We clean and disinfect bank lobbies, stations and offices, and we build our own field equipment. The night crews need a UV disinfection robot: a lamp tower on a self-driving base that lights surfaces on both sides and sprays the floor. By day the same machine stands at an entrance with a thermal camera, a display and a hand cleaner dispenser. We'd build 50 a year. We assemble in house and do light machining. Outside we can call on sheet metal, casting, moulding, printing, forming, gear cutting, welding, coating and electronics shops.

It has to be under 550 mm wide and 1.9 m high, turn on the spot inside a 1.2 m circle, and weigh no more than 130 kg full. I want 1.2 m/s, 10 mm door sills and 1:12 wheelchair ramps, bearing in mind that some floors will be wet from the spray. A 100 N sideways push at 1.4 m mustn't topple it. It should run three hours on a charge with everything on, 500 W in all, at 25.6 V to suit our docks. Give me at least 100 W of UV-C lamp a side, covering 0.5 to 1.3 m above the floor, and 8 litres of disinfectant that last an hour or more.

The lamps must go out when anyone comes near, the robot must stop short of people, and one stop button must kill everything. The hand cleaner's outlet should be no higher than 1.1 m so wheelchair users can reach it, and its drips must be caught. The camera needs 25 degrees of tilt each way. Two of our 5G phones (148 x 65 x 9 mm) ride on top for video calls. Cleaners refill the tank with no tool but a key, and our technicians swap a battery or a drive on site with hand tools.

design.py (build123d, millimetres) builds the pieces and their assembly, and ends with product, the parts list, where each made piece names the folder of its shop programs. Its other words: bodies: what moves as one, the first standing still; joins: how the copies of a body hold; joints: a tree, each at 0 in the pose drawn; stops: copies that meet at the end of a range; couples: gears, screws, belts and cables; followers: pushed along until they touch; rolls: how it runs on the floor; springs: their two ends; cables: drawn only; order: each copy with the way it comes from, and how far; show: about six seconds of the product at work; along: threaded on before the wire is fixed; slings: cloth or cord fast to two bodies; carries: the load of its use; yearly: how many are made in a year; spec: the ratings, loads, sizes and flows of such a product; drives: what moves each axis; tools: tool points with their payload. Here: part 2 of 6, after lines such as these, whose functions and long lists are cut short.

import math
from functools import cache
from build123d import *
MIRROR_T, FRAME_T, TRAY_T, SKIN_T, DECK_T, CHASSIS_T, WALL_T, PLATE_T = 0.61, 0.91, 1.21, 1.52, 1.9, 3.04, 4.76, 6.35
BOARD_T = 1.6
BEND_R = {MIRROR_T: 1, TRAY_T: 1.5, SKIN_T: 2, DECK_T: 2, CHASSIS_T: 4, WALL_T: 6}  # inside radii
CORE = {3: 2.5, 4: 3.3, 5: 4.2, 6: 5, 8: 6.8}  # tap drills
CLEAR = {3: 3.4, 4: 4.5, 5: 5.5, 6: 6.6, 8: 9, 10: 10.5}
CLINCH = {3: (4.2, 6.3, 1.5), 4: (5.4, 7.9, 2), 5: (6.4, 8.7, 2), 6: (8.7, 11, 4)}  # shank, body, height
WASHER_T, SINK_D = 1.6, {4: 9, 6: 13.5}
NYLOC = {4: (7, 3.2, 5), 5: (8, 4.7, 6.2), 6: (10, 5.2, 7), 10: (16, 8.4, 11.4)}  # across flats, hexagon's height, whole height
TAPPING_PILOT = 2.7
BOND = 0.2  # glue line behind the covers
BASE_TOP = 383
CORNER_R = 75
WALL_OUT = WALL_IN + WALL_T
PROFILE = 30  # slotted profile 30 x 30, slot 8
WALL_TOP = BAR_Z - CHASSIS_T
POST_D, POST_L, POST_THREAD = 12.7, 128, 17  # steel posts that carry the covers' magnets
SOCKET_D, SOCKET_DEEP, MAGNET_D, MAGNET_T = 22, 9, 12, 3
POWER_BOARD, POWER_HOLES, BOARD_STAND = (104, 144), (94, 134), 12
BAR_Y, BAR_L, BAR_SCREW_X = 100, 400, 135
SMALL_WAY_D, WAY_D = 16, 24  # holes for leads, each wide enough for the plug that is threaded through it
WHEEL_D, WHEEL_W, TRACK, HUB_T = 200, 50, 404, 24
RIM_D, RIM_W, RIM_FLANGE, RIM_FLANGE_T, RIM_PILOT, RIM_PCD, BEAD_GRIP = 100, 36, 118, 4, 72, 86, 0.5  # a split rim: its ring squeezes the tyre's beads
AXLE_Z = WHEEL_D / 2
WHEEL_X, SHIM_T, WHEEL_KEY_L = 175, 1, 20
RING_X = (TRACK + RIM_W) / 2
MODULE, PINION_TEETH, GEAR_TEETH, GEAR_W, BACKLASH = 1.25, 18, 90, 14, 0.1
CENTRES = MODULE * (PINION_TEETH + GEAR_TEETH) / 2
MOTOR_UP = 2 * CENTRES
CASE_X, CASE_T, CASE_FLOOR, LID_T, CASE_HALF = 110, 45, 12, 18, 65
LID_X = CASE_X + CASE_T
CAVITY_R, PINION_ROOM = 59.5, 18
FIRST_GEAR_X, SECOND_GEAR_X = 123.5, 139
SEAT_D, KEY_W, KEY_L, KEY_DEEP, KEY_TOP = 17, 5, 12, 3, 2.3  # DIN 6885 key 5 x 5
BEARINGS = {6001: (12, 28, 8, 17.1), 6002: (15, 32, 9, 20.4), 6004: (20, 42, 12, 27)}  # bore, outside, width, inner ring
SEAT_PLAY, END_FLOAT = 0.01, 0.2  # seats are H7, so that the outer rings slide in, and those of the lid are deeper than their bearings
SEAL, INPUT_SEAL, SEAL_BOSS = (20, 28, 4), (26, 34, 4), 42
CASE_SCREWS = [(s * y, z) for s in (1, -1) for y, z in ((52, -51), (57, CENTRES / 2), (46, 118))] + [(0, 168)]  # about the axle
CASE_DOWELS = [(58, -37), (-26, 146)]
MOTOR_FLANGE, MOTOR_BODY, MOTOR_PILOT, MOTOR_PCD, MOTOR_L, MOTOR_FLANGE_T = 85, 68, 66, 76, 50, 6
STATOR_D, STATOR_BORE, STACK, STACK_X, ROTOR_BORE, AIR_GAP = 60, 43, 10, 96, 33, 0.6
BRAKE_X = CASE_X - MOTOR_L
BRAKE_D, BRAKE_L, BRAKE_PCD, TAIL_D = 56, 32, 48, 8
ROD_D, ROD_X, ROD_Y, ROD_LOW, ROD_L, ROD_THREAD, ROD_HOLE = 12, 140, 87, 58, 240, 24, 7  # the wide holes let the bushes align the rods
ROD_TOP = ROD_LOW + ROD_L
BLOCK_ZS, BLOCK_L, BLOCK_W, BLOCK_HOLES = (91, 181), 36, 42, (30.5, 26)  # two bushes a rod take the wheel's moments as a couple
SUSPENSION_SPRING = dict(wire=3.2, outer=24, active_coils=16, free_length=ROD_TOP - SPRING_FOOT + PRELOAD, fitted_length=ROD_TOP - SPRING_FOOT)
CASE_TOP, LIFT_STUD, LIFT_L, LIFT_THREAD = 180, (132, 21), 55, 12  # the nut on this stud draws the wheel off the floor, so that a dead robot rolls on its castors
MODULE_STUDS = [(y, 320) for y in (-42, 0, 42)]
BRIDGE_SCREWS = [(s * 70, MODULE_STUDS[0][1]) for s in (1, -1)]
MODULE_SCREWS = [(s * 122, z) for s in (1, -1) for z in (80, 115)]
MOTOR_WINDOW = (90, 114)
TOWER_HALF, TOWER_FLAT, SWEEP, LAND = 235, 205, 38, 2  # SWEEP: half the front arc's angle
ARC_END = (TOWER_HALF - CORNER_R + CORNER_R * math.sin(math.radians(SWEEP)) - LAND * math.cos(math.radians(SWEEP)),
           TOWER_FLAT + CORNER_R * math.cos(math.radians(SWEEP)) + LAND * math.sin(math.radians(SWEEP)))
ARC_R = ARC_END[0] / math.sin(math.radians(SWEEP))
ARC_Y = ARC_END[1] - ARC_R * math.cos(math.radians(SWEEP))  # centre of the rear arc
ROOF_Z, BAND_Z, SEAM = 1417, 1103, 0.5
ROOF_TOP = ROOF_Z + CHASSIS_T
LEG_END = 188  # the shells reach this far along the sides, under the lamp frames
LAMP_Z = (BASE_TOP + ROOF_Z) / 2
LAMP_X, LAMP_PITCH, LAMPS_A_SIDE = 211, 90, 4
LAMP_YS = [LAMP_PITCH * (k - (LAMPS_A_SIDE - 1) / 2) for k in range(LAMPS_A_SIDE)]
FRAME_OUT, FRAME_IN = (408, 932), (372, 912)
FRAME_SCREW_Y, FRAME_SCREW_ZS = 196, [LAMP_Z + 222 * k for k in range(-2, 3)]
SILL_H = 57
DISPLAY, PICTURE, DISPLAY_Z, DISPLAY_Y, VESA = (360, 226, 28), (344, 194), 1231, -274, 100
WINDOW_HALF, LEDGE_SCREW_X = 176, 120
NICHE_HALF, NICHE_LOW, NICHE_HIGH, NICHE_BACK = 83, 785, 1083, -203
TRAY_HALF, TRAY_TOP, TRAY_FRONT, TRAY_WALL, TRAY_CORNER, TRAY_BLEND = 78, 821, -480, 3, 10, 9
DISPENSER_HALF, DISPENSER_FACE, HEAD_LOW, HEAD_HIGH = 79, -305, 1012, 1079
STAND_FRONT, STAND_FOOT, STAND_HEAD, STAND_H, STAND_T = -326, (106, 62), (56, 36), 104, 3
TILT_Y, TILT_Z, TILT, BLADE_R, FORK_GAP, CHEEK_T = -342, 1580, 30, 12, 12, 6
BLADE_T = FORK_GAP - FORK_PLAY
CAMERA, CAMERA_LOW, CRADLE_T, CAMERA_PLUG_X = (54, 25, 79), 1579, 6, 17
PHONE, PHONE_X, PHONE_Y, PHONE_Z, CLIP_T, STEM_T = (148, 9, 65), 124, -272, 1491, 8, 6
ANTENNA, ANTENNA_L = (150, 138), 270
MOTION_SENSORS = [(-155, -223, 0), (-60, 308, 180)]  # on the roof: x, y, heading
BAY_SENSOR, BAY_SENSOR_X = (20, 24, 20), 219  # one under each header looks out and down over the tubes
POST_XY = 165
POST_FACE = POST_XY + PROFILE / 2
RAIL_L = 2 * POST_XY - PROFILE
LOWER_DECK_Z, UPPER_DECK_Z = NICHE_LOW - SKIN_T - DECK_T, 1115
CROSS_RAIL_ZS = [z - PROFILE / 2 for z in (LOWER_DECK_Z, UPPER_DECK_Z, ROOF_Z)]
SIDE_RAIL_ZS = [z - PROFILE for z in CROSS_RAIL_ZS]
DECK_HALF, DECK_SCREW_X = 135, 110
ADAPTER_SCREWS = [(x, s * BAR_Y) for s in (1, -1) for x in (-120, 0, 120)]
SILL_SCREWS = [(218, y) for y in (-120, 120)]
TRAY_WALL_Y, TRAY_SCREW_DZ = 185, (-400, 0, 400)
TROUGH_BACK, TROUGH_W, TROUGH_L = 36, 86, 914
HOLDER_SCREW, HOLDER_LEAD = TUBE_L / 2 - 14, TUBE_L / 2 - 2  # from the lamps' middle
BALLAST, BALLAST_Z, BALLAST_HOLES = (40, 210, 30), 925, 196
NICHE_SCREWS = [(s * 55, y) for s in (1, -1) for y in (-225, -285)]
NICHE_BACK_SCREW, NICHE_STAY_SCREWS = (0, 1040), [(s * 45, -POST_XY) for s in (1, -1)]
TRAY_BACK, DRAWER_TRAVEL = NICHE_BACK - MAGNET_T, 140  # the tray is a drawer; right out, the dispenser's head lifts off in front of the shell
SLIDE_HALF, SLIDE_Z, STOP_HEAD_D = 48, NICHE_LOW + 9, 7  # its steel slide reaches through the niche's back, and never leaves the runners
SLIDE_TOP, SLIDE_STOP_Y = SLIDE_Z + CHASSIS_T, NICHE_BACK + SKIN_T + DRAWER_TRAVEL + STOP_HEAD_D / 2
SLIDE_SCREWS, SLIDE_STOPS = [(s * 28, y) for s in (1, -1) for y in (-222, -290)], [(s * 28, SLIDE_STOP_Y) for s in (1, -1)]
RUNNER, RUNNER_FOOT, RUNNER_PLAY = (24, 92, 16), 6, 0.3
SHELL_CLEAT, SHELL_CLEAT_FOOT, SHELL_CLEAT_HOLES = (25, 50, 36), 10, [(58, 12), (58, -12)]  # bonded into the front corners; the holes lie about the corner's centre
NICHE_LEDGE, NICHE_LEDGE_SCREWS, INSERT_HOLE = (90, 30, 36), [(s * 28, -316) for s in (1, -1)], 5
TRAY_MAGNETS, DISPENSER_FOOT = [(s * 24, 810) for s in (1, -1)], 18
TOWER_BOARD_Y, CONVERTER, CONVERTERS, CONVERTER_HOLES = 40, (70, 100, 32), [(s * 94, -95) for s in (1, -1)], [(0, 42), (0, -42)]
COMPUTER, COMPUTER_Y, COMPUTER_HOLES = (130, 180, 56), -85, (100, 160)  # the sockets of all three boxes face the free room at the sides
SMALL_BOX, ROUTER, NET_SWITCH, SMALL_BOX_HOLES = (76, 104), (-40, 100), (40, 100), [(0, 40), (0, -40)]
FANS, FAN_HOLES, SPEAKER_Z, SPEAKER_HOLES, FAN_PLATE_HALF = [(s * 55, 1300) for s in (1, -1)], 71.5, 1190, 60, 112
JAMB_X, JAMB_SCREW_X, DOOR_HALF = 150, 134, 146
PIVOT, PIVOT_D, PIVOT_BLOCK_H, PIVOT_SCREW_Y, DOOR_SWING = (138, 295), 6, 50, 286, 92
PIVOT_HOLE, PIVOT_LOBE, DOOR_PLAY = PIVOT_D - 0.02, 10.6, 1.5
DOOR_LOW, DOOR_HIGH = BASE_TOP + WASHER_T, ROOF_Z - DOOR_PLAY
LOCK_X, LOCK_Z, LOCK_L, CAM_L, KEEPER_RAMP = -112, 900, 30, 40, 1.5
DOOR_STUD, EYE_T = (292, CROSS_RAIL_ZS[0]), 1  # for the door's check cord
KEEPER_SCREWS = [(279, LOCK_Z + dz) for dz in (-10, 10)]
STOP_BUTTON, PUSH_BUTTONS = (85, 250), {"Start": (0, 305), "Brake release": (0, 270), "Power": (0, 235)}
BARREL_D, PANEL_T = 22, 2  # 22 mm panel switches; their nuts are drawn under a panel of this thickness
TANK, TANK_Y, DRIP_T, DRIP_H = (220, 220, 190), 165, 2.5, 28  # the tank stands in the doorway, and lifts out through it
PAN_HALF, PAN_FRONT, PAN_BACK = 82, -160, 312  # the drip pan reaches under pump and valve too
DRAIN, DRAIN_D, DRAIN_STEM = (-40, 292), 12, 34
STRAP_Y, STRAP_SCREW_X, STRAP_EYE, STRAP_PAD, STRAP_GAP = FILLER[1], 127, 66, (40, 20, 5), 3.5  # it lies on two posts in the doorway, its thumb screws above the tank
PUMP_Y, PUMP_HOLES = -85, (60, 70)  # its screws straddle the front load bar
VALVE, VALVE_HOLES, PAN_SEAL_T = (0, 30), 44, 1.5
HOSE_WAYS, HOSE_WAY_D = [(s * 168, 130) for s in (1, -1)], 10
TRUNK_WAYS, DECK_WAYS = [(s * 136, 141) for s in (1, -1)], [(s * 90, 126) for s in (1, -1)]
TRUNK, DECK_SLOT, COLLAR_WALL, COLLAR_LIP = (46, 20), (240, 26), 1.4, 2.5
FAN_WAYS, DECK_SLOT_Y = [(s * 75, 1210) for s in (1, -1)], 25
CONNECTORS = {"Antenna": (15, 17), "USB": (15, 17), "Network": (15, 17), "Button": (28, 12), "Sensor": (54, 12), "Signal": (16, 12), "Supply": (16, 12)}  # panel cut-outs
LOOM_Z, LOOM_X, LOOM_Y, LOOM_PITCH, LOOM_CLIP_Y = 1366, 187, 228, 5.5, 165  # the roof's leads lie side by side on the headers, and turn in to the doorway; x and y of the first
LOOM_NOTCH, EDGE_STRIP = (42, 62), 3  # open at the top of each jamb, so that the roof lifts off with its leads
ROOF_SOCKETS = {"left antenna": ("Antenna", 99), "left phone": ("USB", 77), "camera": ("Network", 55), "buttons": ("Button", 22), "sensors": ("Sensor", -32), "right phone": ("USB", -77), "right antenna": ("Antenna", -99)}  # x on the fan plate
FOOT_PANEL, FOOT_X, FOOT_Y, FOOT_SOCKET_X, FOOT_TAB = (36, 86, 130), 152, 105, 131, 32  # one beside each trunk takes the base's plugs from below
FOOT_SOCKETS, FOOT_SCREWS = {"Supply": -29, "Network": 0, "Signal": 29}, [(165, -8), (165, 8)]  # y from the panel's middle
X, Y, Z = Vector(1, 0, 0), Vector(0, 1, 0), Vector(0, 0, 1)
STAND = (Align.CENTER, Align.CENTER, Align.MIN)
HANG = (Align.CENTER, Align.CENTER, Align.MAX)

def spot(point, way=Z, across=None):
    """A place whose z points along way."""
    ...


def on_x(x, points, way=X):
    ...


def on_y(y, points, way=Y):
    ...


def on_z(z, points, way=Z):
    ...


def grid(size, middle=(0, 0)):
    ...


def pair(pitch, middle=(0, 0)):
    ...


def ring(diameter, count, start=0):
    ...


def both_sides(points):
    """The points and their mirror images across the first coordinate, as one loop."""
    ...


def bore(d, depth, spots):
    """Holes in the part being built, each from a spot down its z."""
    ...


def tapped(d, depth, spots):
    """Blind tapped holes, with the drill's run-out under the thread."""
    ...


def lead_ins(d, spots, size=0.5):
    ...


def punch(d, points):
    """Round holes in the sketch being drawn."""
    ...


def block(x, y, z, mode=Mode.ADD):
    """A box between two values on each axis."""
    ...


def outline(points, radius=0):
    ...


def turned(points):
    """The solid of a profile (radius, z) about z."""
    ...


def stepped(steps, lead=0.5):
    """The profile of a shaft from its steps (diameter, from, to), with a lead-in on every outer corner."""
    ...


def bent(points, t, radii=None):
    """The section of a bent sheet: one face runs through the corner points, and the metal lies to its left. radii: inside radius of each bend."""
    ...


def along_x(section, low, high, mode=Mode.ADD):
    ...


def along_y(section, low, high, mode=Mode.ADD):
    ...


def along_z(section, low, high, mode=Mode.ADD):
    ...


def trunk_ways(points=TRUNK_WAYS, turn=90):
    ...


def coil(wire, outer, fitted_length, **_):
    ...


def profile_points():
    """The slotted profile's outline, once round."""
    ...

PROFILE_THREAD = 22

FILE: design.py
def profile(length, threads=True):
    with BuildPart() as bar:
        with BuildSketch():
            add(outline(profile_points()))
            punch(CORE[8], [(0, 0)])
        extrude(amount=length)
        if threads:
            bore(8, PROFILE_THREAD, [spot((0, 0, length)), spot((0, 0, 0), -Z)])  # M8
    return bar.part


def make_load_bar():
    return profile(BAR_L, threads=False)


def make_power_board():
    with BuildPart() as board:
        with BuildSketch():
            RectangleRounded(*POWER_BOARD, 3)
            punch(3.2, grid(POWER_HOLES))
        extrude(amount=BOARD_T)
    return board.part


def make_lamp_board():  # the tower's, on the same outline
    return make_power_board()


# ================================================================ drive module
# Shafts, motor housing and gear case are drawn along z, which is the robot's x; the case's x and y are the robot's y and its height over the axle.
RODS = [(ROD_X, s * ROD_Y) for s in (1, -1)]
MODULE_TOP, MODULE_HALF = MODULE_STUDS[0][1] + 13, ROD_Y + 15


def make_module_bracket():
    low, free = ROD_LOW - CHASSIS_T, CHASSIS_T + BEND_R[CHASSIS_T] + 4
    reach, tab = ROD_X - WALL_OUT, 20
    with BuildPart() as bracket:
        with BuildSketch(Plane.YZ):
            add(outline(both_sides([(132, low + free), (132, 130), (MODULE_HALF, 200), (MODULE_HALF, MODULE_TOP)]), 2))
            with Locations((0, AXLE_Z + MOTOR_UP + 1)):
                SlotOverall(MOTOR_WINDOW[1], MOTOR_WINDOW[0], rotation=90, mode=Mode.SUBTRACT)
            with Locations((0, 122)):
                RectangleRounded(100, 76, 15, mode=Mode.SUBTRACT)
            punch(CLEAR[6], MODULE_STUDS + MODULE_SCREWS)
            punch(CLINCH[5][0], BRIDGE_SCREWS)
        extrude(amount=CHASSIS_T)
        for _, y in RODS:
            along_y(bent([(0, low + 2 * free), (0, low), (reach + 12, low)], CHASSIS_T), y - tab, y + tab)
        bore(ROD_HOLE, CHASSIS_T, on_z(ROD_LOW, [(reach, y) for _, y in RODS]))
    return bracket.part


def make_rod_bridge():  # its two screws draw it down onto the rods against the springs
    face = WALL_OUT + CHASSIS_T
    with BuildPart() as bridge:
        along_y(bent([(face, MODULE_TOP), (face, ROD_TOP), (ROD_X + 13, ROD_TOP)], CHASSIS_T), -MODULE_HALF, MODULE_HALF)
        bore(ROD_HOLE, CHASSIS_T, on_z(ROD_TOP + CHASSIS_T, RODS))
        bore(CLEAR[8], CHASSIS_T, on_z(ROD_TOP + CHASSIS_T, [LIFT_STUD]))
        bore(ROD_HOLE, CHASSIS_T, on_x(face + CHASSIS_T, MODULE_STUDS))
        bore(CLEAR[6], CHASSIS_T, on_x(face + CHASSIS_T, BRIDGE_SCREWS))
    return bridge.part


def case_outline(ears=False):
    low, high, half = BLOCK_ZS[0] - AXLE_Z - 25, BLOCK_ZS[1] - AXLE_Z + 23, ROD_Y + BLOCK_W / 2 + 4
    return outline(both_sides([(CASE_HALF, -64), *[(CASE_HALF, low), (half, low), (half, high)] * ears, (CASE_HALF, high), (38, CASE_TOP)]), 14)


def cavity_outline():
    with BuildSketch() as cavity:
        with Locations((0, 0), (0, CENTRES)):
            Circle(CAVITY_R)
        with Locations((0, MOTOR_UP)):
            Circle(PINION_ROOM)
    return cavity.sketch


CASE_SEATS, LID_SEATS = [(6002, 0), (6001, CENTRES)], [(6004, 0), (6001, CENTRES), (6001, MOTOR_UP)]
MOTOR_SCREWS = [(u, v + MOTOR_UP) for u, v in ring(MOTOR_PCD, 4, 45)]
BLOCK_SCREWS = [p for _, y in RODS for z in BLOCK_ZS for p in grid(BLOCK_HOLES, (y, z - AXLE_Z))]
JACK_HOLES = [(-58, -37), (26, 146)]  # M5: two of the lid's screws press it off here
LIFT_HOLE = on_y(CASE_TOP, [(LIFT_STUD[1], LIFT_STUD[0] - CASE_X)])
CASE_THREAD, MOTOR_THREAD, DOWEL_DEEP, HEAD_SINK, PILOT_DEEP, PINION_WAY, RELIEF, LEAD_IN = 15, 8, 10, 5.5, 3, 28, 0.8, 0.4
SEAL_MOUTH, SEAL_SHOULDER = BEARINGS[6004][2] + END_FLOAT + RELIEF, 22


def bearing_seats(seats, z, way, deeper=0):
    """Each with a lead-in, and a relief that clears the inner ring."""
    for number, up in seats:
        outside, width = BEARINGS[number][1], BEARINGS[number][2] + deeper
        mouth = on_z(z, [(0, up)], way)
        bore(outside + SEAT_PLAY, width, mouth)
        bore(outside - 4, width + RELIEF, mouth)
        lead_ins(outside + SEAT_PLAY, mouth, LEAD_IN)


def make_gear_case():  # filled with grease for life
    with BuildPart() as case:
        along_z(case_outline(), 0, CASE_T)
        along_z(cavity_outline(), CASE_FLOOR, CASE_T, Mode.SUBTRACT)
        bearing_seats(CASE_SEATS, CASE_FLOOR, Z)
        motor_face = on_z(0, [(0, MOTOR_UP)], -Z)
        bore(MOTOR_PILOT, PILOT_DEEP, motor_face)
        lead_ins(MOTOR_PILOT, motor_face, LEAD_IN)
        with Locations(*motor_face):
            Cylinder(SEAL_BOSS / 2, PILOT_DEEP, align=HANG)
        bore(INPUT_SEAL[1], INPUT_SEAL[2], motor_face)
        lead_ins(INPUT_SEAL[1], motor_face, LEAD_IN)
        bore(PINION_WAY, CASE_FLOOR, motor_face)
        tapped(6, LIFT_THREAD + 2, LIFT_HOLE)
        tapped(5, CASE_THREAD, on_z(CASE_T, CASE_SCREWS))
        bore(5, DOWEL_DEEP, on_z(CASE_T, CASE_DOWELS))
        bore(4.8, DOWEL_DEEP + 1, on_z(CASE_T, CASE_DOWELS))
        tapped(4, MOTOR_THREAD, on_z(0, MOTOR_SCREWS, -Z))
    return case.part


def make_gear_lid():
    with BuildPart() as lid:
        along_z(case_outline(ears=True), 0, LID_T)
        bearing_seats(LID_SEATS, 0, -Z, END_FLOAT)
        seal_mouth = on_z(SEAL_MOUTH, [(0, 0)], -Z)
        bore(SEAL[1], SEAL[2], seal_mouth)
        lead_ins(SEAL[1], seal_mouth, LEAD_IN)
        bore(SEAL_SHOULDER, LID_T, seal_mouth)
        bore(CLEAR[5], LID_T, on_z(LID_T, CASE_SCREWS + BLOCK_SCREWS))
        bore(10, HEAD_SINK, on_z(LID_T, CASE_SCREWS + BLOCK_SCREWS))
        bore(5.03, LID_T, on_z(LID_T, CASE_DOWELS))
        bore(5, LID_T, on_z(LID_T, JACK_HOLES))
    return lid.part


def teeth(count):
    """Involute teeth of 20 degrees, the first on x."""
    pitch, pressure = MODULE * count / 2, math.radians(20)
    base, root, tip = pitch * math.cos(pressure), pitch - 1.25 * MODULE, pitch + MODULE

    def flank(r, tooth, side):
        roll = math.acos(min(base / r, 1))
        half = (math.pi * MODULE / 2 - BACKLASH) / (2 * pitch) + math.tan(pressure) - pressure - math.tan(roll) + roll
        angle = 2 * math.pi * tooth / count + side * half
        return r * math.cos(angle), r * math.sin(angle)

    start = max(base, root)
    with BuildSketch() as wheel:
        with BuildLine():
            for k in range(count):
                for side in (-1, 1):
                    ThreePointArc(flank(start, k, side), flank(pitch, k, side), flank(tip, k, side))
                    if start > root:
                        Line(flank(root, k, side), flank(start, k, side))
                Line(flank(tip, k, -1), flank(tip, k, 1))
                Line(flank(root, k, 1), flank(root, k + 1, -1))
        make_face()
    return wheel.sketch


def keyed_bore(low, high):
    bore(SEAT_D, high - low, on_z(high, [(0, 0)]))
    lead_ins(SEAT_D, [spot((0, 0, high)), spot((0, 0, low), -Z)])
    block((0, SEAT_D / 2 + KEY_TOP), (-KEY_W / 2, KEY_W / 2), (low, high), Mode.SUBTRACT)


def key_seat(d, middle, width=KEY_W, length=KEY_L, deep=KEY_DEEP):
    with BuildSketch() as slot:
        with Locations((0, middle)):
            SlotOverall(length, width, rotation=90)
    along_x(slot.sketch, d / 2 - deep, d, Mode.SUBTRACT)


GEAR_HOLES, GEAR_HOLE_D = ring(66, 6, 30), 22


def make_gear():
    with BuildPart() as gear:
        along_z(teeth(GEAR_TEETH), 0, GEAR_W)
        keyed_bore(0, GEAR_W)
        bore(GEAR_HOLE_D, GEAR_W, on_z(GEAR_W, GEAR_HOLES))
    return gear.part


PINION_D = MODULE * (PINION_TEETH + 2)
FLOOR_X = CASE_X + CASE_FLOOR
JOURNAL, TIGHT = 0.01, 0.03  # over size: k5 under bearings, a press fit under gears
OUTPUT_STEPS = [(15 + JOURNAL, FLOOR_X - 9, FLOOR_X), (SEAT_D - 0.2, FLOOR_X, SECOND_GEAR_X - 1), (SEAT_D + TIGHT, SECOND_GEAR_X - 1, SECOND_GEAR_X + GEAR_W), (25, SECOND_GEAR_X + GEAR_W, LID_X),
                (20 + JOURNAL, LID_X, WHEEL_X - SHIM_T), (SEAT_D - 0.03, WHEEL_X - SHIM_T, WHEEL_X + HUB_T - 0.5)]
SECOND_PINION, FIRST_PINION = (FIRST_GEAR_X + GEAR_W, LID_X - 1), (FIRST_GEAR_X - 0.5, SECOND_GEAR_X - 0.5)
LAY_STEPS = [(12 + JOURNAL, FLOOR_X - 8, FLOOR_X), (SEAT_D + TIGHT, FLOOR_X, SECOND_PINION[0]), (PINION_D, *SECOND_PINION), (16, LID_X - 1, LID_X), (12 + JOURNAL, LID_X, LID_X + 8)]
MOTOR_STEPS = [(TAIL_D - 0.02, BRAKE_X - BRAKE_L - 11, BRAKE_X + 2), (12 + JOURNAL, BRAKE_X + 2, BRAKE_X + 10), (16, BRAKE_X + 10, STACK_X - 5), (37, STACK_X - 5, STACK_X - 2), (ROTOR_BORE - 0.04, STACK_X - 2, STACK_X + STACK - 1),
               (INPUT_SEAL[0], STACK_X + STACK - 1, CASE_X + INPUT_SEAL[2] + 1), (18, CASE_X + INPUT_SEAL[2] + 1, FIRST_PINION[0]), (PINION_D, *FIRST_PINION), (16, FIRST_PINION[1], LID_X), (12 + JOURNAL, LID_X, LID_X + 8)]
OUTPUT_KEY, WHEEL_KEY, LAY_KEY, BRAKE_KEY = SECOND_GEAR_X + GEAR_W / 2 - 0.5, WHEEL_X + HUB_T / 2 - 0.5, FIRST_GEAR_X + GEAR_W / 2 - 0.5, BRAKE_X - 8
CENTRE_HOLE = (3, 2.6)  # 60 degrees: across, deep
BRAKE_KEY_SEAT = (2, 8, 1.2)  # DIN 6885 key 2 x 2


def cut_pinion(low, high):
    with BuildSketch() as gaps:
        Circle(PINION_D)
        add(teeth(PINION_TEETH), mode=Mode.SUBTRACT)
    along_z(gaps.sketch, low, high, Mode.SUBTRACT)


def centre_holes(*spots):
    with Locations(*spots):
        Cone(0, CENTRE_HOLE[0] / 2, CENTRE_HOLE[1], align=HANG, mode=Mode.SUBTRACT)


def shaft_ends(steps):
    return spot((0, 0, steps[0][1]), -Z), spot((0, 0, steps[-1][2]))


def make_output_shaft():
    with BuildPart() as shaft:
        add(turned(stepped(OUTPUT_STEPS)))
        key_seat(SEAT_D, OUTPUT_KEY)
        key_seat(SEAT_D, WHEEL_KEY, length=WHEEL_KEY_L)
        inner, outer = shaft_ends(OUTPUT_STEPS)
        centre_holes(inner)
        tapped(6, POST_THREAD, [outer])
    return shaft.part


def make_lay_shaft():
    with BuildPart() as shaft:
        add(turned(stepped(LAY_STEPS)))
        cut_pinion(*SECOND_PINION)
        key_seat(SEAT_D, LAY_KEY)
        centre_holes(*shaft_ends(LAY_STEPS))
    return shaft.part


def make_motor_shaft():
    with BuildPart() as shaft:
        add(turned(stepped(MOTOR_STEPS)))
        cut_pinion(*FIRST_PINION)
        key_seat(TAIL_D, BRAKE_KEY, *BRAKE_KEY_SEAT)
        centre_holes(*shaft_ends(MOTOR_STEPS))
    return shaft.part


HOUSING_OUTSIDE = [(MOTOR_BODY, BRAKE_X, CASE_X - MOTOR_FLANGE_T), (MOTOR_FLANGE, CASE_X - MOTOR_FLANGE_T, CASE_X), (MOTOR_PILOT - 0.04, CASE_X, CASE_X + PILOT_DEEP - 0.5)]
HOUSING_INSIDE = [(22, BRAKE_X, BRAKE_X + 2), (BEARINGS[6001][1] + SEAT_PLAY, BRAKE_X + 2, BRAKE_X + 10), (STATOR_D - 2.6, BRAKE_X + 10, STACK_X), (STATOR_D + 0.05, STACK_X, HOUSING_OUTSIDE[-1][2])]
MOTOR_LEAD_X, MOTOR_LEAD_D = BRAKE_X + 18, 10  # over the wiring room, 18 long, between bearing and end winding
BRAKE_SCREWS = ring(BRAKE_PCD, 3, 90)


def hollow(steps):
    """The profile of a stepped bore that widens toward +z, with a lead-in at each step."""
    return [p for d, low, high in steps for p in ((d / 2, low), (d / 2, high - 0.5), (d / 2 + 0.5, high))]


def make_motor_housing():
    with BuildPart() as housing:
        add(turned(stepped(HOUSING_OUTSIDE)[1:-1] + hollow(HOUSING_INSIDE)[::-1]))
        bore(CLEAR[4], MOTOR_FLANGE_T, on_z(CASE_X, ring(MOTOR_PCD, 4, 45)))
        bore(3, 10, on_z(BRAKE_X, BRAKE_SCREWS, -Z))  # M3
        bore(MOTOR_LEAD_D, 8, on_y(MOTOR_BODY / 2, [(0, MOTOR_LEAD_X)]))
    return housing.part


RIM_END = RING_X - WHEEL_X
HUB_OUTSIDE = [(40, 0, RIM_END - RIM_W - RIM_FLANGE_T), (RIM_FLANGE, RIM_END - RIM_W - RIM_FLANGE_T, RIM_END - RIM_W), (RIM_D, RIM_END - RIM_W, RIM_END), (RIM_PILOT - 0.3, RIM_END, RIM_END + 2.5)]
HUB_INSIDE = [(SEAT_D, 0, HUB_T), (RIM_PILOT - 8, HUB_T, HUB_OUTSIDE[-1][2])]
RIM_SCREWS, RIM_THREAD = ring(RIM_PCD, 6, 30), 15


def make_wheel_hub():  # 4 inch rim for a 200 x 50 tyre
    with BuildPart() as hub:
        add(turned(stepped(HUB_OUTSIDE)[1:-1] + hollow(HUB_INSIDE)[::-1]))
        keyed_bore(0, HUB_T)
        tapped(5, RIM_THREAD, on_z(RIM_END, RIM_SCREWS))
    return hub.part


def make_rim_ring():
    with BuildPart() as flange:
        with BuildSketch():
            Circle(RIM_FLANGE / 2)
            punch(RIM_PILOT, [(0, 0)])
            punch(CLEAR[5], RIM_SCREWS)
        extrude(amount=CHASSIS_T)
    return flange.part


def make_axle_washer():
    with BuildPart() as washer:
        with BuildSketch():
            Circle(13)
            punch(CLEAR[6], [(0, 0)])
        extrude(amount=WALL_T)
    return washer.part


def make_suspension_spring():
    return coil(**SUSPENSION_SPRING)


# ================================================================ tower: skin
def on_arc(x, inset=0):
    """The y of the tower's rear arc at x."""
    return ARC_Y + math.sqrt((ARC_R - inset) ** 2 - x * x)


def arc_spot(x, z):
    """On the rear arc, looking out of it; its x runs along the arc."""
    out = Vector(x, on_arc(x) - ARC_Y, 0).normalized()
    return spot((x, on_arc(x), z), out, Z.cross(out))


def tangents_meet(a, b):
    """Where the rear arc's tangents at two values of x cross."""
    first, second = math.asin(a / ARC_R), math.asin(b / ARC_R)
    reach = ARC_R / math.cos((first - second) / 2)
    return reach * math.sin((first + second) / 2), ARC_Y + reach * math.cos((first + second) / 2)


TOWER_CORNER = (TOWER_HALF, TOWER_FLAT + CORNER_R * math.tan(math.radians(90 - SWEEP) / 2))
TOWER_APEX = tangents_meet(ARC_END[0], -ARC_END[0])


def tower_plan(inset=0):
    with BuildSketch() as plan:
        x, y = TOWER_HALF - inset, TOWER_CORNER[1] - inset * math.tan(math.radians(90 - SWEEP) / 2)
        apex = TOWER_APEX[1] - inset / math.cos(math.radians(SWEEP))
        add(outline([(x, y), (0, apex), (-x, y), (-x, -y), (0, -apex), (x, -y)]))
        fillet([v for v in plan.vertices() if abs(v.X) < 1], ARC_R - inset)
        fillet([v for v in plan.vertices() if abs(v.X) > x - 1], CORNER_R - inset)
    return plan.sketch


def front_skin(low, high, half, window):
    """A rolled shell round the front, with a window that is cut square to the sheet."""
    x, y = TOWER_CORNER
    edge = math.asin(half / ARC_R)
    with BuildPart() as shell:
        along_z(bent([(-x, -LEG_END), (-x, -y), (0, -TOWER_APEX[1]), (x, -y), (x, -LEG_END)], SKIN_T, [CORNER_R - SKIN_T, ARC_R - SKIN_T, CORNER_R - SKIN_T]), low, high)
        along_z(outline([(0, -ARC_Y), (-500 * math.sin(edge), -ARC_Y - 500 * math.cos(edge)), (500 * math.sin(edge), -ARC_Y - 500 * math.cos(edge))]), *window, Mode.SUBTRACT)
        bore(CLEAR[4], 2 * x, on_x(x, [(-FRAME_SCREW_Y, z) for z in FRAME_SCREW_ZS if low < z < high]))
    return shell.part


def make_front_shell():
    return front_skin(BASE_TOP + SEAM, BAND_Z, NICHE_HALF, (NICHE_LOW, NICHE_HIGH))


def make_display_band():
    return front_skin(BAND_Z + SEAM, ROOF_Z - SEAM, WINDOW_HALF, (DISPLAY_Z - DISPLAY[1] / 2, DISPLAY_Z + DISPLAY[1] / 2))


def cleat_spots(z, way=Z):
    """On the centre of each front corner; x points to the corner's middle."""
    turn = math.radians(90 - SWEEP) / 2
    return [spot((s * (TOWER_HALF - CORNER_R), -TOWER_FLAT, z), way, Vector(s * math.cos(turn), -math.sin(turn))) for s in (1, -1)]


SHELL_SCREWS = [tuple((where * Pos(hole)).position)[:2] for where in cleat_spots(0) for hole in SHELL_CLEAT_HOLES]


def make_shell_cleat():
    (deep, wide, high), face = SHELL_CLEAT, CORNER_R - SKIN_T - BOND
    with BuildPart() as cleat:  # its seat lies on z = 0
        add(turned([(face - deep + 1, 0), (face - 1, 0), (face, 1), (face, high), (face - 3, high), (face - 6, SHELL_CLEAT_FOOT), (face - deep, SHELL_CLEAT_FOOT), (face - deep, 1)]))
        block((0, CORNER_R), (-wide / 2, wide / 2), (0, high), Mode.INTERSECT)
        bore(INSERT_HOLE, SHELL_CLEAT_FOOT, on_z(SHELL_CLEAT_FOOT, SHELL_CLEAT_HOLES))  # for M4 inserts; the band's screws pass through
    return cleat.part


def make_niche_ledge():  # bonded into the shell under the niche's floor
    (wide, deep, high), top = NICHE_LEDGE, NICHE_LOW - SKIN_T
    back = deep - on_arc(0, SKIN_T)
    with BuildPart() as ledge:
        block((-wide / 2, wide / 2), (-400, back), (top - high, top))
        chamfer(ledge.edges().group_by(Axis.Z)[-1].sort_by(Axis.Y)[-1], 1)
        along_z(tower_plan(SKIN_T + BOND), top - high, top, Mode.INTERSECT)
        along_z(tower_plan(SKIN_T + BOND + 6), top - high, top - SHELL_CLEAT_FOOT, Mode.SUBTRACT)
        bore(INSERT_HOLE, SHELL_CLEAT_FOOT, on_z(top, NICHE_LEDGE_SCREWS))  # for M4 inserts
    return ledge.part


def loom_notch(grow=0):
    """The notch in a jamb, seen along x."""
    wide, deep = LOOM_NOTCH
    with BuildSketch() as notch:
        with Locations((LOOM_Y + 2 * LOOM_PITCH, ROOF_Z)):
            RectangleRounded(wide + 2 * grow, 2 * (deep + grow), 8 + grow)
    return notch.sketch


def flange_corner(x, inset):
    """Where a flange at x meets the rear arc's tangent, which leaves the arc at inset."""
    return x, on_arc(inset) - (x - inset) * inset / (on_arc(inset) - ARC_Y)


def rear_corner():
    leaves = JAMB_X + 8
    points = [(TOWER_HALF, LEG_END), TOWER_CORNER, tangents_meet(ARC_END[0], leaves), flange_corner(JAMB_X, leaves), (JAMB_X, POST_FACE + SKIN_T), (JAMB_SCREW_X - 12, POST_FACE + SKIN_T)]
    with BuildPart() as panel:
        along_z(bent(points, SKIN_T, [CORNER_R - SKIN_T, ARC_R - SKIN_T, BEND_R[SKIN_T], BEND_R[SKIN_T]]), BASE_TOP + SEAM, ROOF_Z - SEAM)
        bore(CLEAR[4], SKIN_T, on_x(TOWER_HALF, [(FRAME_SCREW_Y, z) for z in FRAME_SCREW_ZS]))
        bore(CLEAR[6], SKIN_T, on_y(POST_FACE + SKIN_T, [(JAMB_SCREW_X, z) for z in CROSS_RAIL_ZS]))
        along_x(loom_notch(), JAMB_X - 1, JAMB_X + SKIN_T + 1, Mode.SUBTRACT)  # for the roof's leads
    return panel.part


def make_hinge_corner():
    return rear_corner()


def make_lock_corner():
    with BuildPart() as panel:
        add(rear_corner())
        bore(CLEAR[3] + 0.4, SKIN_T, on_x(JAMB_X + SKIN_T, KEEPER_SCREWS))
        mirror(about=Plane.YZ, mode=Mode.REPLACE)
    return panel.part


PIVOT_BLOCK_ZS = (DOOR_LOW + PIVOT_BLOCK_H / 2, DOOR_HIGH - PIVOT_BLOCK_H / 2)
PIVOT_SCREWS = [(PIVOT_SCREW_Y, z + dz) for z in PIVOT_BLOCK_ZS for dz in (-12, 12)]
LOCK_FLANGE_Y = 286


def make_service_door():
    leaves = DOOR_HALF - 8
    x, y = flange_corner(DOOR_HALF, leaves)
    with BuildPart() as door:
        along_z(bent([(x, PIVOT_SCREW_Y - 8), (x, y), tangents_meet(leaves, -leaves), (-x, y), (-x, LOCK_FLANGE_Y)], SKIN_T, [BEND_R[SKIN_T], ARC_R - SKIN_T, BEND_R[SKIN_T]]), DOOR_LOW, DOOR_HIGH)
        bore(CLEAR[3] + 0.4, SKIN_T, on_x(x, PIVOT_SCREWS))
        bore(4, SKIN_T, on_x(-x, [DOOR_STUD], -X))
        with BuildSketch() as vent:
            SlotOverall(36, 5)
        rows = [FANS[0][1] + 12 * k for k in range(-3, 4)] + [SPEAKER_Z + 12 * k for k in range(-1, 2)] + [480 + 12 * k for k in range(6)]
        extrude([arc_spot(across, z) * vent.face() for across in (-66, -22, 22, 66) for z in rows], 4, both=True, mode=Mode.SUBTRACT)
        with BuildSketch() as lock_hole:
            Circle(19.2 / 2)
            Rectangle(20, 16.2, mode=Mode.INTERSECT)
        extrude(arc_spot(LOCK_X, LOCK_Z) * lock_hole.face(), 4, both=True, mode=Mode.SUBTRACT)
    return door.part


def make_pivot_block():
    face = DOOR_HALF - SKIN_T - PIVOT[0]
    with BuildPart() as pivot:
        with BuildSketch(Plane.XY.offset(-PIVOT_BLOCK_H / 2)):
            add(outline([(face, -15), (face, 2.5), (-1, 6.5), (-9, 6.5), (-9, -15)], 1.5))
            punch(PIVOT_D + 0.3, [(0, 0)])
        extrude(amount=PIVOT_BLOCK_H)
        bore(TAPPING_PILOT, 16, on_x(face, [(PIVOT_SCREW_Y - PIVOT[1], dz) for dz in (-12, 12)]))
    return pivot.part


def make_lock_keeper():
    with BuildPart() as keeper:
        block((-JAMB_X, -JAMB_X + 17), (268, LOCK_FLANGE_Y), (-16, 16))
        with Locations(arc_spot(LOCK_X, 0) * Pos(0, 0, -LOCK_L)):  # the face that the cam bears on
            Box(2 * CAM_L + 4, 40, 40, align=HANG, mode=Mode.SUBTRACT)
        for s in (1, -1):  # ramps that draw the door shut as the cam turns
            ramp = Plane.YZ * outline([(s * 6, 0), (s * 17, KEEPER_RAMP), (s * 17, 0)])
            extrude(arc_spot(LOCK_X, 0) * Pos(0, 0, -LOCK_L) * ramp, CAM_L + 2, both=True, mode=Mode.SUBTRACT)
        bore(TAPPING_PILOT, 10, on_x(-JAMB_X, [(y, z - LOCK_Z) for y, z in KEEPER_SCREWS], -X))
    return keeper.part


def make_sill():
    with BuildPart() as sill:
        along_y(bent([(SILL_SCREWS[0][0] - 10, 0), (TOWER_HALF, 0), (TOWER_HALF, SILL_H), (POST_FACE + 1, SILL_H)], SKIN_T), -LEG_END + SEAM, LEG_END - SEAM)
        bore(CLINCH[4][0], SKIN_T, on_z(SKIN_T, SILL_SCREWS))
    return sill.part


BAY_SENSOR_SCREWS = [(BAY_SENSOR_X, s * 19) for s in (1, -1)]


def make_header():
    with BuildPart() as header:
        add(make_sill())
        bore(CLINCH[4][0], SKIN_T, on_z(SILL_H, BAY_SENSOR_SCREWS))
        bore(SMALL_WAY_D, SKIN_T, on_z(SILL_H, [(BAY_SENSOR_X, 0)]))
    return header.part


FRAME_SCREWS = [(s * FRAME_SCREW_Y, z - LAMP_Z) for s in (1, -1) for z in FRAME_SCREW_ZS]


def make_lamp_frame():
    with BuildPart() as frame:
        with BuildSketch():
            RectangleRounded(*FRAME_OUT, 4)
            RectangleRounded(*FRAME_IN, 3, mode=Mode.SUBTRACT)
            punch(CLEAR[4], FRAME_SCREWS)
        extrude(amount=FRAME_T)
    return frame.part


TRAY_SCREWS = [(s * POST_XY, dz) for s in (1, -1) for dz in TRAY_SCREW_DZ]

HOLDER_SCREWS = [(y, s * HOLDER_SCREW) for y in LAMP_YS for s in (1, -1)]
BALLAST_SCREWS = [(y, BALLAST_Z - LAMP_Z + s * BALLAST_HOLES / 2) for y in (LAMP_PITCH, -LAMP_PITCH) for s in (1, -1)]
LEAD_D, SPIGOT_L, TUBE_PLAY = 7, 4, 0.5


def make_lamp_tray():
    deep, half, lip = TOWER_HALF - SKIN_T - POST_FACE, LAMP_Z - BASE_TOP - SILL_H - 1, FRAME_OUT[0] / 2
    wall = TRAY_WALL_Y + TRAY_T
    with BuildPart() as tray:  # its back lies on z = 0, and y is upright
        along_y(bent([(-lip, deep - TRAY_T), (-wall, deep - TRAY_T), (-wall, 0), (wall, 0), (wall, deep - TRAY_T), (lip, deep - TRAY_T)], TRAY_T), -half, half)
        bore(CLINCH[4][0], TRAY_T, on_z(deep, FRAME_SCREWS))
        bore(CLINCH[4][0], TRAY_T, on_z(TRAY_T, HOLDER_SCREWS + BALLAST_SCREWS))
        bore(CLEAR[6], TRAY_T, on_z(TRAY_T, TRAY_SCREWS))
        bore(LEAD_D, TRAY_T, on_z(TRAY_T, [(y, s * HOLDER_LEAD) for y in LAMP_YS for s in (1, -1)]))
    return tray.part


def make_reflector():
    rise = (TROUGH_W - TROUGH_BACK) / 2
    with BuildPart() as trough:
        along_y(bent([(-TROUGH_W / 2, rise), (-TROUGH_BACK / 2, 0), (TROUGH_BACK / 2, 0), (TROUGH_W / 2, rise)], MIRROR_T), -TROUGH_L / 2, TROUGH_L / 2)
        bore(CLEAR[4], MIRROR_T, on_z(MIRROR_T, [(0, s * HOLDER_SCREW) for s in (1, -1)]))
        bore(LEAD_D, MIRROR_T, on_z(MIRROR_T, [(0, s * HOLDER_LEAD) for s in (1, -1)]))
    return trough.part


STAND_Y = STAND_FRONT + STAND_FOOT[1] / 2
STAND_SCREWS = grid((STAND_FOOT[0] - 22, STAND_FOOT[1] - 22))
HOLDER_Y = PHONE_Y + PHONE[1] + CLIP_T + STEM_T / 2
HOLDER_FOOT_SCREWS = pair(28)
SENSOR_HOLES, POST_FOOT = 34, 13
PHONE_WAYS = pair(50, (0, STAND_FRONT + STAND_FOOT[1] + 20))
CAMERA_WAYS = pair(2 * CAMERA_PLUG_X, (0, STAND_FRONT + STAND_HEAD[1] / 2))
SILL_HOLES = [(s * x, y) for x, y in SILL_SCREWS for s in (1, -1)]


def shifted(points, by):
    return [(x + by[0], y + by[1]) for x, y in points]


ROOF_TAPPING = shifted(STAND_SCREWS, (0, STAND_Y)) + [p for s in (1, -1) for p in shifted(HOLDER_FOOT_SCREWS, (s * PHONE_X, HOLDER_Y))]
ROOF_SENSOR_SCREWS = [p for sensor in MOTION_SENSORS for p in shifted(ring(SENSOR_HOLES, 2, sensor[2]), sensor)]


def make_roof():
    with BuildPart() as roof:
        with BuildSketch():
            add(tower_plan())
            punch(CLEAR[8], grid((2 * POST_XY, 2 * POST_XY)))
            punch(CLEAR[4], SILL_HOLES + ROOF_SENSOR_SCREWS)
            punch(CLEAR[3] + 0.4, ROOF_TAPPING)
            punch(6.5, pair(2 * ANTENNA[0], (0, ANTENNA[1])))  # SMA bulkhead jacks
            punch(BARREL_D + 0.3, [STOP_BUTTON, *PUSH_BUTTONS.values()])
            punch(PIVOT_HOLE, [PIVOT])
            punch(SMALL_WAY_D, [sensor[:2] for sensor in MOTION_SENSORS])
            punch(WAY_D, PHONE_WAYS + CAMERA_WAYS)
        extrude(amount=CHASSIS_T)
    return roof.part


def make_display_ledge():
    with BuildPart() as ledge:
        with BuildSketch():
            add(tower_plan(SKIN_T + 0.3))
            with Locations((0, DISPLAY_Y + DISPLAY[2] - 2)):
                Rectangle(DISPLAY[0], 120, align=(Align.CENTER, Align.MAX), mode=Mode.INTERSECT)
            punch(CLEAR[4], pair(2 * LEDGE_SCREW_X, (0, DISPLAY_Y + DISPLAY[2] / 2)))
        extrude(amount=SKIN_T)
    return ledge.part


def make_dispenser_niche():
    free = BEND_R[SKIN_T] + 1
    with BuildPart() as niche:  # its back, with four flanges that reach to the shell
        along_z(bent([(-NICHE_HALF, -400), (-NICHE_HALF, NICHE_BACK), (NICHE_HALF, NICHE_BACK), (NICHE_HALF, -400)], SKIN_T), NICHE_LOW + free, NICHE_HIGH - free)
        along_x(bent([(-400, NICHE_LOW), (NICHE_BACK, NICHE_LOW), (NICHE_BACK, NICHE_HIGH), (-400, NICHE_HIGH)][::-1], SKIN_T), free - NICHE_HALF, NICHE_HALF - free)
        for s in (1, -1):  # the flanges widen beyond the bends, to close the corners
            block((s * NICHE_HALF, s * (NICHE_HALF + SKIN_T)), (-400, NICHE_BACK - 6), (NICHE_LOW + 0.3, NICHE_HIGH - 0.3))
            block((s * NICHE_HALF, s * (NICHE_HALF + SKIN_T)), (-400, -on_arc(NICHE_HALF + SKIN_T, SKIN_T + 0.3)), (BASE_TOP, ROOF_Z), Mode.SUBTRACT)
        for z in (NICHE_LOW - SKIN_T, NICHE_HIGH):
            block((-NICHE_HALF, NICHE_HALF), (-400, NICHE_BACK - 6), (z, z + SKIN_T))
        along_z(tower_plan(SKIN_T + 0.3), BASE_TOP, ROOF_Z, Mode.INTERSECT)
        bore(CLEAR[4], SKIN_T, on_z(NICHE_LOW, NICHE_SCREWS + NICHE_LEDGE_SCREWS))
        block((-SLIDE_HALF - 2, SLIDE_HALF + 2), (NICHE_BACK, NICHE_BACK + SKIN_T), (SLIDE_Z - 1, SLIDE_TOP + 1), Mode.SUBTRACT)  # for the tray's slide
        bore(CLEAR[4], SKIN_T, on_y(NICHE_BACK + SKIN_T, [NICHE_BACK_SCREW]))
    return niche.part


RUNNERS = [(x, (NICHE_SCREWS[0][1] + NICHE_SCREWS[1][1]) / 2) for x, _ in NICHE_SCREWS[::2]]


def make_drip_tray():  # it draws out with the dispenser, whose foot stands in its rear pocket
    inner, under, shelf = TRAY_HALF - TRAY_WALL, NICHE_LOW + 3, RUNNERS[0][0] - RUNNER[0] / 2 - 1
    with BuildPart() as dish:
        block((-inner, inner), (TRAY_FRONT + TRAY_WALL, DISPENSER_FACE), (under + TRAY_WALL, TRAY_TOP))
        fillet(dish.edges().filter_by(Axis.Z), TRAY_CORNER - TRAY_WALL)
        fillet(dish.edges().group_by(Axis.Z)[0], TRAY_BLEND - TRAY_WALL)
    with BuildPart() as tray:
        block((-TRAY_HALF, TRAY_HALF), (TRAY_FRONT, TRAY_BACK), (under, TRAY_TOP))
        fillet(tray.edges().filter_by(Axis.Z).group_by(Axis.Y)[0], TRAY_CORNER)
        fillet(tray.edges().group_by(Axis.Z)[0].sort_by(Axis.Y)[:-1], TRAY_BLEND)
        add(dish.part, mode=Mode.SUBTRACT)
        behind, skirt = (DISPENSER_FACE + TRAY_WALL, TRAY_BACK), shelf + RUNNER[0] + 2
        block((-inner, inner), (behind[0], TRAY_BACK - 2 * TRAY_WALL), (SLIDE_TOP + TRAY_WALL, TRAY_TOP), Mode.SUBTRACT)
        block((-skirt, skirt), behind, (under, SLIDE_TOP), Mode.SUBTRACT)  # the slide's seat and the runners' ways
        for s in (1, -1):
            block((s * shelf, s * skirt), behind, (under, NICHE_LOW + RUNNER[2] + 1), Mode.SUBTRACT)
        bore(CLEAR[4], TRAY_WALL, on_z(SLIDE_TOP + TRAY_WALL, SLIDE_SCREWS))
        bore(MAGNET_D + BOND, MAGNET_T, on_y(TRAY_BACK, TRAY_MAGNETS))
    return tray.part


def make_tray_slide():
    tail = SLIDE_STOP_Y + 10
    with BuildPart() as slide:
        with BuildSketch():
            add(outline(both_sides([(SLIDE_HALF, DISPENSER_FACE + TRAY_WALL), (SLIDE_HALF, tail - 10), (SLIDE_HALF - 3, tail)]), 2))
            punch(4, SLIDE_SCREWS + SLIDE_STOPS)  # M4
        extrude(amount=CHASSIS_T)
    return slide.part


def make_tray_runner():  # its groove looks to -x
    (wide, length, high), (x, y) = RUNNER, RUNNERS[0]
    low, top, half = SLIDE_Z - NICHE_LOW, SLIDE_TOP - NICHE_LOW + RUNNER_PLAY, length / 2
    holes = on_z(high, [(0, at - y) for _, at in NICHE_SCREWS[:2]])
    with BuildPart() as runner:
        Box(*RUNNER, align=STAND)
        along_x(outline(both_sides([(half - 2, low), (half, low - 1), (half, top + 1), (half - 2, top)])), -wide / 2, SLIDE_HALF + RUNNER_PLAY - x, Mode.SUBTRACT)
        bore(CLEAR[4], high, holes)
        bore(8.5, high - RUNNER_FOOT, holes)
    return runner.part


STAND_LEADS = pair(2 * CAMERA_PLUG_X, (0, (STAND_HEAD[1] - STAND_FOOT[1]) / 2))


def make_camera_stand():
    def shell(inset, high):
        head = Pos(0, STAND_LEADS[0][1], high)
        with BuildPart() as cone:
            with BuildSketch():
                RectangleRounded(STAND_FOOT[0] - 2 * inset, STAND_FOOT[1] - 2 * inset, 8 - inset)
            with BuildSketch(head):
                RectangleRounded(STAND_HEAD[0] - 2 * inset, STAND_HEAD[1] - 2 * inset, 8 - inset)
            loft()
        return cone.part

    pivot, lean = Vector(TILT_Y - STAND_Y, TILT_Z - ROOF_TOP), math.radians(TILT)
    with BuildSketch() as blade:  # its two flats stop the cradle
        with BuildLine():
            under, over = [pivot + Vector(-math.cos(lean), s * math.sin(lean)) * BLADE_R for s in (-1, 1)]
            down = Vector(math.sin(lean), -math.cos(lean))
            peak = over + Vector(math.sin(lean), math.cos(lean)) * 9
            back = pivot + (pivot - under)
            ThreePointArc(under, pivot - Vector(BLADE_R - 0.4, 0), over)
            Polyline(over, peak, back, *[p + down * ((p.Y - STAND_H + 1) / math.cos(lean)) for p in (back, under)], under)
        make_face()
        punch(CLEAR[5], [pivot])
    with BuildPart() as stand:
        add(shell(0, STAND_H))
        add(shell(STAND_T, STAND_H - 3 * STAND_T), mode=Mode.SUBTRACT)
        with BuildPart():  # screw bosses
            with Locations(*STAND_SCREWS):
                Cylinder(5, 14, align=STAND)
                Box(18, 3, 14, align=STAND)
            add(shell(1, STAND_H - 2), mode=Mode.INTERSECT)
        along_x(blade.sketch, -BLADE_T / 2, BLADE_T / 2)
        bore(TAPPING_PILOT, 12, on_z(0, STAND_SCREWS, -Z))
        bore(SMALL_WAY_D, 12, on_z(STAND_H, STAND_LEADS))  # an RJ45 plug passes
    return stand.part


CAMERA_SCREW_Z = CAMERA_LOW + 40


def make_camera_cradle():
    back, half = -BLADE_R, FORK_GAP / 2 + CHEEK_T
    low = CAMERA_LOW - TILT_Z
    with BuildPart() as cradle:  # about the tilt axis
        block((-half, half), (back - CRADLE_T, back), (-14, low))
        block((-CAMERA[0] / 2, CAMERA[0] / 2), (back - CRADLE_T, back), (low, low + 56))
        for s in (1, -1):
            block((s * CAMERA[0] / 2, s * (CAMERA[0] / 2 + 2)), (back - CRADLE_T - 4, back), (low + 20, low + 56))  # keeps the camera from turning
            with BuildSketch(Plane.YZ.offset(s * (half - CHEEK_T / 2))):
                Circle(BLADE_R - 1)
                with Locations((back / 2, 0)):
                    Rectangle(-back, 2 * BLADE_R - 2)
                punch(CLEAR[5], [(0, 0)])
            extrude(amount=CHEEK_T / 2, both=True)
        with BuildSketch(Plane.YZ.offset(half)):  # keeps the nut from turning
            Circle(8)
            RegularPolygon((NYLOC[5][0] + 0.4) / 2, 6, major_radius=False, mode=Mode.SUBTRACT)
        extrude(amount=4)
        bore(6.8, CRADLE_T, on_y(back, [(0, CAMERA_SCREW_Z - TILT_Z)]))
    return cradle.part


def make_phone_post():
    middle = PHONE_Z - ROOF_TOP
    with BuildPart() as holder:
        with BuildSketch():
            RectangleRounded(40, 24, 5)
        extrude(amount=POST_FOOT)
        block((-9, 9), (-STEM_T / 2, STEM_T / 2), (POST_FOOT, middle + 10))
        along_x(outline([(0, POST_FOOT), (12, POST_FOOT), (8, middle - 14), (0, middle - 8)]), -4, 4)  # rib
        bore(6.8, STEM_T, on_y(STEM_T / 2, [(0, middle)]))
        bore(TAPPING_PILOT, POST_FOOT - 1.5, on_z(0, HOLDER_FOOT_SCREWS, -Z))
    return holder.part


# ================================================================ tower: inside
PUMP_SCREWS, VALVE_SCREWS = grid(PUMP_HOLES, (0, PUMP_Y)), pair(VALVE_HOLES, VALVE)
STRAP_POSTS, FOOT_HOLES = pair(2 * STRAP_SCREW_X, (0, STRAP_Y)), [(s * x, FOOT_Y + y) for x, y in FOOT_SCREWS for s in (1, -1)]


def make_adapter_plate():
    with BuildPart() as plate:
        with BuildSketch():
            add(tower_plan(7))
            with Locations(PIVOT):
                Circle(PIVOT_LOBE / 2)
            punch(CLEAR[8], grid((2 * POST_XY, 2 * POST_XY)))
            punch(CLEAR[4], SILL_HOLES)
            punch(PIVOT_HOLE, [PIVOT])
            punch(CLEAR[5], STRAP_POSTS + SHELL_SCREWS)
            punch(4, PUMP_SCREWS + VALVE_SCREWS + FOOT_HOLES)  # M4
            punch(HOSE_WAY_D, HOSE_WAYS)
            punch(DRAIN_D + 0.5, [DRAIN])
            trunk_ways()
        extrude(amount=PLATE_T)
        with Locations(*on_z(PLATE_T, ADAPTER_SCREWS)):
            CounterSinkHole(CLEAR[6] / 2, SINK_D[6] / 2, counter_sink_angle=90)
    return plate.part


POST_KEY_HOLES = [spot((PROFILE / 2, 0, z - BASE_TOP), X) for z in CROSS_RAIL_ZS] + [spot((0, PROFILE / 2, z - BASE_TOP), Y) for z in SIDE_RAIL_ZS]
POST_KEY_D = 7


def make_tower_post():
    with BuildPart() as post:
        add(profile(ROOF_Z - BASE_TOP))
        bore(POST_KEY_D, PROFILE, POST_KEY_HOLES)  # the key reaches the rails' screws through these
    return post.part


def make_tower_rail():
    return profile(RAIL_L)


DECK_SCREWS = grid((2 * DECK_SCREW_X, 2 * POST_XY))
TOWER_BOARD_SCREWS = grid(POWER_HOLES, (0, TOWER_BOARD_Y))
CONVERTER_SCREWS = [p for middle in CONVERTERS for p in shifted(CONVERTER_HOLES, middle)]
UPPER_DECK_SCREWS = grid(COMPUTER_HOLES, (0, COMPUTER_Y)) + shifted(SMALL_BOX_HOLES, ROUTER) + shifted(SMALL_BOX_HOLES, NET_SWITCH)


def make_lower_deck():
    with BuildPart() as deck:
        with BuildSketch():
            add(outline(both_sides([(DECK_HALF, POST_FACE - 2), (DECK_HALF, -POST_FACE - 20), (NICHE_HALF + 5, -300)]), 6))
            punch(CLEAR[6], DECK_SCREWS)
            punch(CLINCH[4][0], NICHE_SCREWS)
            punch(CLINCH[3][0], TOWER_BOARD_SCREWS)
            punch(CLEAR[4], CONVERTER_SCREWS)
            trunk_ways(DECK_WAYS, 0)
        extrude(amount=DECK_T)
    return deck.part


def make_upper_deck():
    with BuildPart() as deck:
        with BuildSketch():
            RectangleRounded(2 * DECK_HALF, 2 * POST_FACE - 4, 6)
            punch(CLEAR[6], DECK_SCREWS)
            punch(CLEAR[4], UPPER_DECK_SCREWS)
            with Locations((0, DECK_SLOT_Y)):
                SlotOverall(*DECK_SLOT, mode=Mode.SUBTRACT)  # leads and cooling air
        extrude(amount=DECK_T)
    return deck.part


def collar(size, deep, high):
    """Lines a slot for leads, and stands on z = 0 with its lip. The leads are tied to its ear; the ties are not drawn"""
    length, width = size[0] - 3 * BOND, size[1] - 3 * BOND
    with BuildPart() as liner:
        with BuildSketch(Plane.XY.offset(-deep)):
            SlotOverall(length, width)
        extrude(amount=deep + high)
        with BuildSketch():
            SlotOverall(size[0] + 2 * COLLAR_LIP, size[1] + 2 * COLLAR_LIP)
        extrude(amount=2)
        block((-8, 8), (width / 2 - COLLAR_WALL, size[1] / 2 + COLLAR_LIP), (0, high + 10))
        block((-3, 3), (0, size[1]), (high + 2, high + 7), Mode.SUBTRACT)
        with BuildSketch(Plane.XY.offset(-deep)):
            SlotOverall(length - 2 * COLLAR_WALL, width - 2 * COLLAR_WALL)
        extrude(amount=deep + high + 10, mode=Mode.SUBTRACT)
    return liner.part


def make_trunk_sleeve():  # its raised rim keeps spilt liquid out of the base
    return collar(TRUNK, BASE_TOP - WALL_TOP, 10)


def make_trunk_collar():
    return collar(TRUNK, DECK_T + 2, 2)


def make_deck_collar():
    return collar(DECK_SLOT, DECK_T + 2, 2)


def make_niche_stay():  # hangs the top of the niche from a rail
    top, face = UPPER_DECK_Z - PROFILE, NICHE_BACK + SKIN_T
    with BuildPart() as stay:
        along_x(bent([(-POST_XY + 12, top), (face, top), (face, NICHE_BACK_SCREW[1] - 15)], CHASSIS_T), -70, 70)
        bore(CLEAR[6], CHASSIS_T, on_z(top, NICHE_STAY_SCREWS))
        bore(CLINCH[4][0], CHASSIS_T, on_y(face + CHASSIS_T, [NICHE_BACK_SCREW]))
    return stay.part


BRACKET_SCREWS = [(s * 45, z) for s in (1, -1) for z in CROSS_RAIL_ZS[1:]]


def make_display_bracket():
    low, high, face = CROSS_RAIL_ZS[1], CROSS_RAIL_ZS[2], DISPLAY_Y + DISPLAY[2]
    with BuildPart() as bracket:
        along_x(bent([(-POST_FACE, low - 11), (-POST_FACE, low + 45), (face + DECK_T, low + 45), (face + DECK_T, high - 75), (-POST_FACE, high - 75), (-POST_FACE, high + 12)], DECK_T), -70, 70)
        bore(CLEAR[6], DECK_T, on_y(-POST_FACE, BRACKET_SCREWS))
        bore(CLEAR[4], DECK_T, on_y(face + DECK_T, grid((VESA, VESA), (0, DISPLAY_Z))))  # VESA 100
        bore(50, DECK_T, on_y(face + DECK_T, [(0, DISPLAY_Z)]))
    return bracket.part


FAN_PLATE_SCREWS = [(s * 90, z) for s in (1, -1) for z in CROSS_RAIL_ZS[1:]]
FAN_SCREWS = [p for middle in FANS for p in grid((FAN_HOLES, FAN_HOLES), middle)[::3]]
SPEAKER_SCREWS = pair(SPEAKER_HOLES, (0, SPEAKER_Z))


def make_fan_plate():
    low, high = CROSS_RAIL_ZS[1] - 12, CROSS_RAIL_ZS[2] + 12
    with BuildPart() as plate:
        with BuildSketch():  # x and z of the robot
            with Locations((0, (low + high) / 2)):
                RectangleRounded(2 * FAN_PLATE_HALF, high - low, 6)
            punch(CLEAR[6], FAN_PLATE_SCREWS)
            for x, z in FANS:  # slots that keep fingers out
                for dz in range(-32, 33, 8):
                    with Locations((x, z + dz)):
                        SlotOverall(round(2 * math.sqrt(37 ** 2 - dz ** 2)), 6, mode=Mode.SUBTRACT)
            punch(CLINCH[4][0], FAN_SCREWS)
            punch(CLEAR[4], SPEAKER_SCREWS)
            punch(WAY_D, FAN_WAYS)
            for kind, x in ROOF_SOCKETS.values():
                with Locations((x, LOOM_Z)):
                    Rectangle(*CONNECTORS[kind], mode=Mode.SUBTRACT)
        extrude(amount=DECK_T)
    return plate.part


def make_foot_panel():  # the right one's network cut-out stays empty
    (deep, length, high), free = FOOT_PANEL, DECK_T + BEND_R[DECK_T] + 4
    with BuildPart() as panel:
        along_y(bent([(FOOT_X, free), (FOOT_X, high), (FOOT_X - deep, high)], DECK_T), -length / 2, length / 2)
        along_y(bent([(FOOT_X - DECK_T, 2 * free), (FOOT_X - DECK_T, 0), (FOOT_SCREWS[0][0] + 10, 0)], DECK_T), -FOOT_TAB / 2, FOOT_TAB / 2)
        bore(CLEAR[4], DECK_T, on_z(DECK_T, FOOT_SCREWS))
        for kind, y in FOOT_SOCKETS.items():
            with Locations(spot((FOOT_SOCKET_X, y, high), Z, Y)):
                Box(*CONNECTORS[kind], DECK_T, align=HANG, mode=Mode.SUBTRACT)
    return panel.part


def drip_pan_body(grow, high):
    """The room in the drip pan, or the solid that far outside it. Its wide part locates the tank."""
    half, reach = TANK[0] / 2 + 4, TANK[1] / 2 + 4
    plan = [(PAN_HALF, PAN_FRONT), (PAN_HALF, TANK_Y - reach), (half, TANK_Y - reach), (half, TANK_Y + reach), (PAN_HALF, TANK_Y + reach), (PAN_HALF, PAN_BACK)]
    with BuildPart() as room:
        with BuildSketch(Plane.XY.offset(DRIP_T - grow)):
            add(outline(both_sides(plan), 15))
            if grow:
                offset(amount=grow)
        extrude(amount=high - DRIP_T + grow, taper=-5)
        fillet(room.edges().group_by(Axis.Z)[0], 5 + grow)
    return room.part
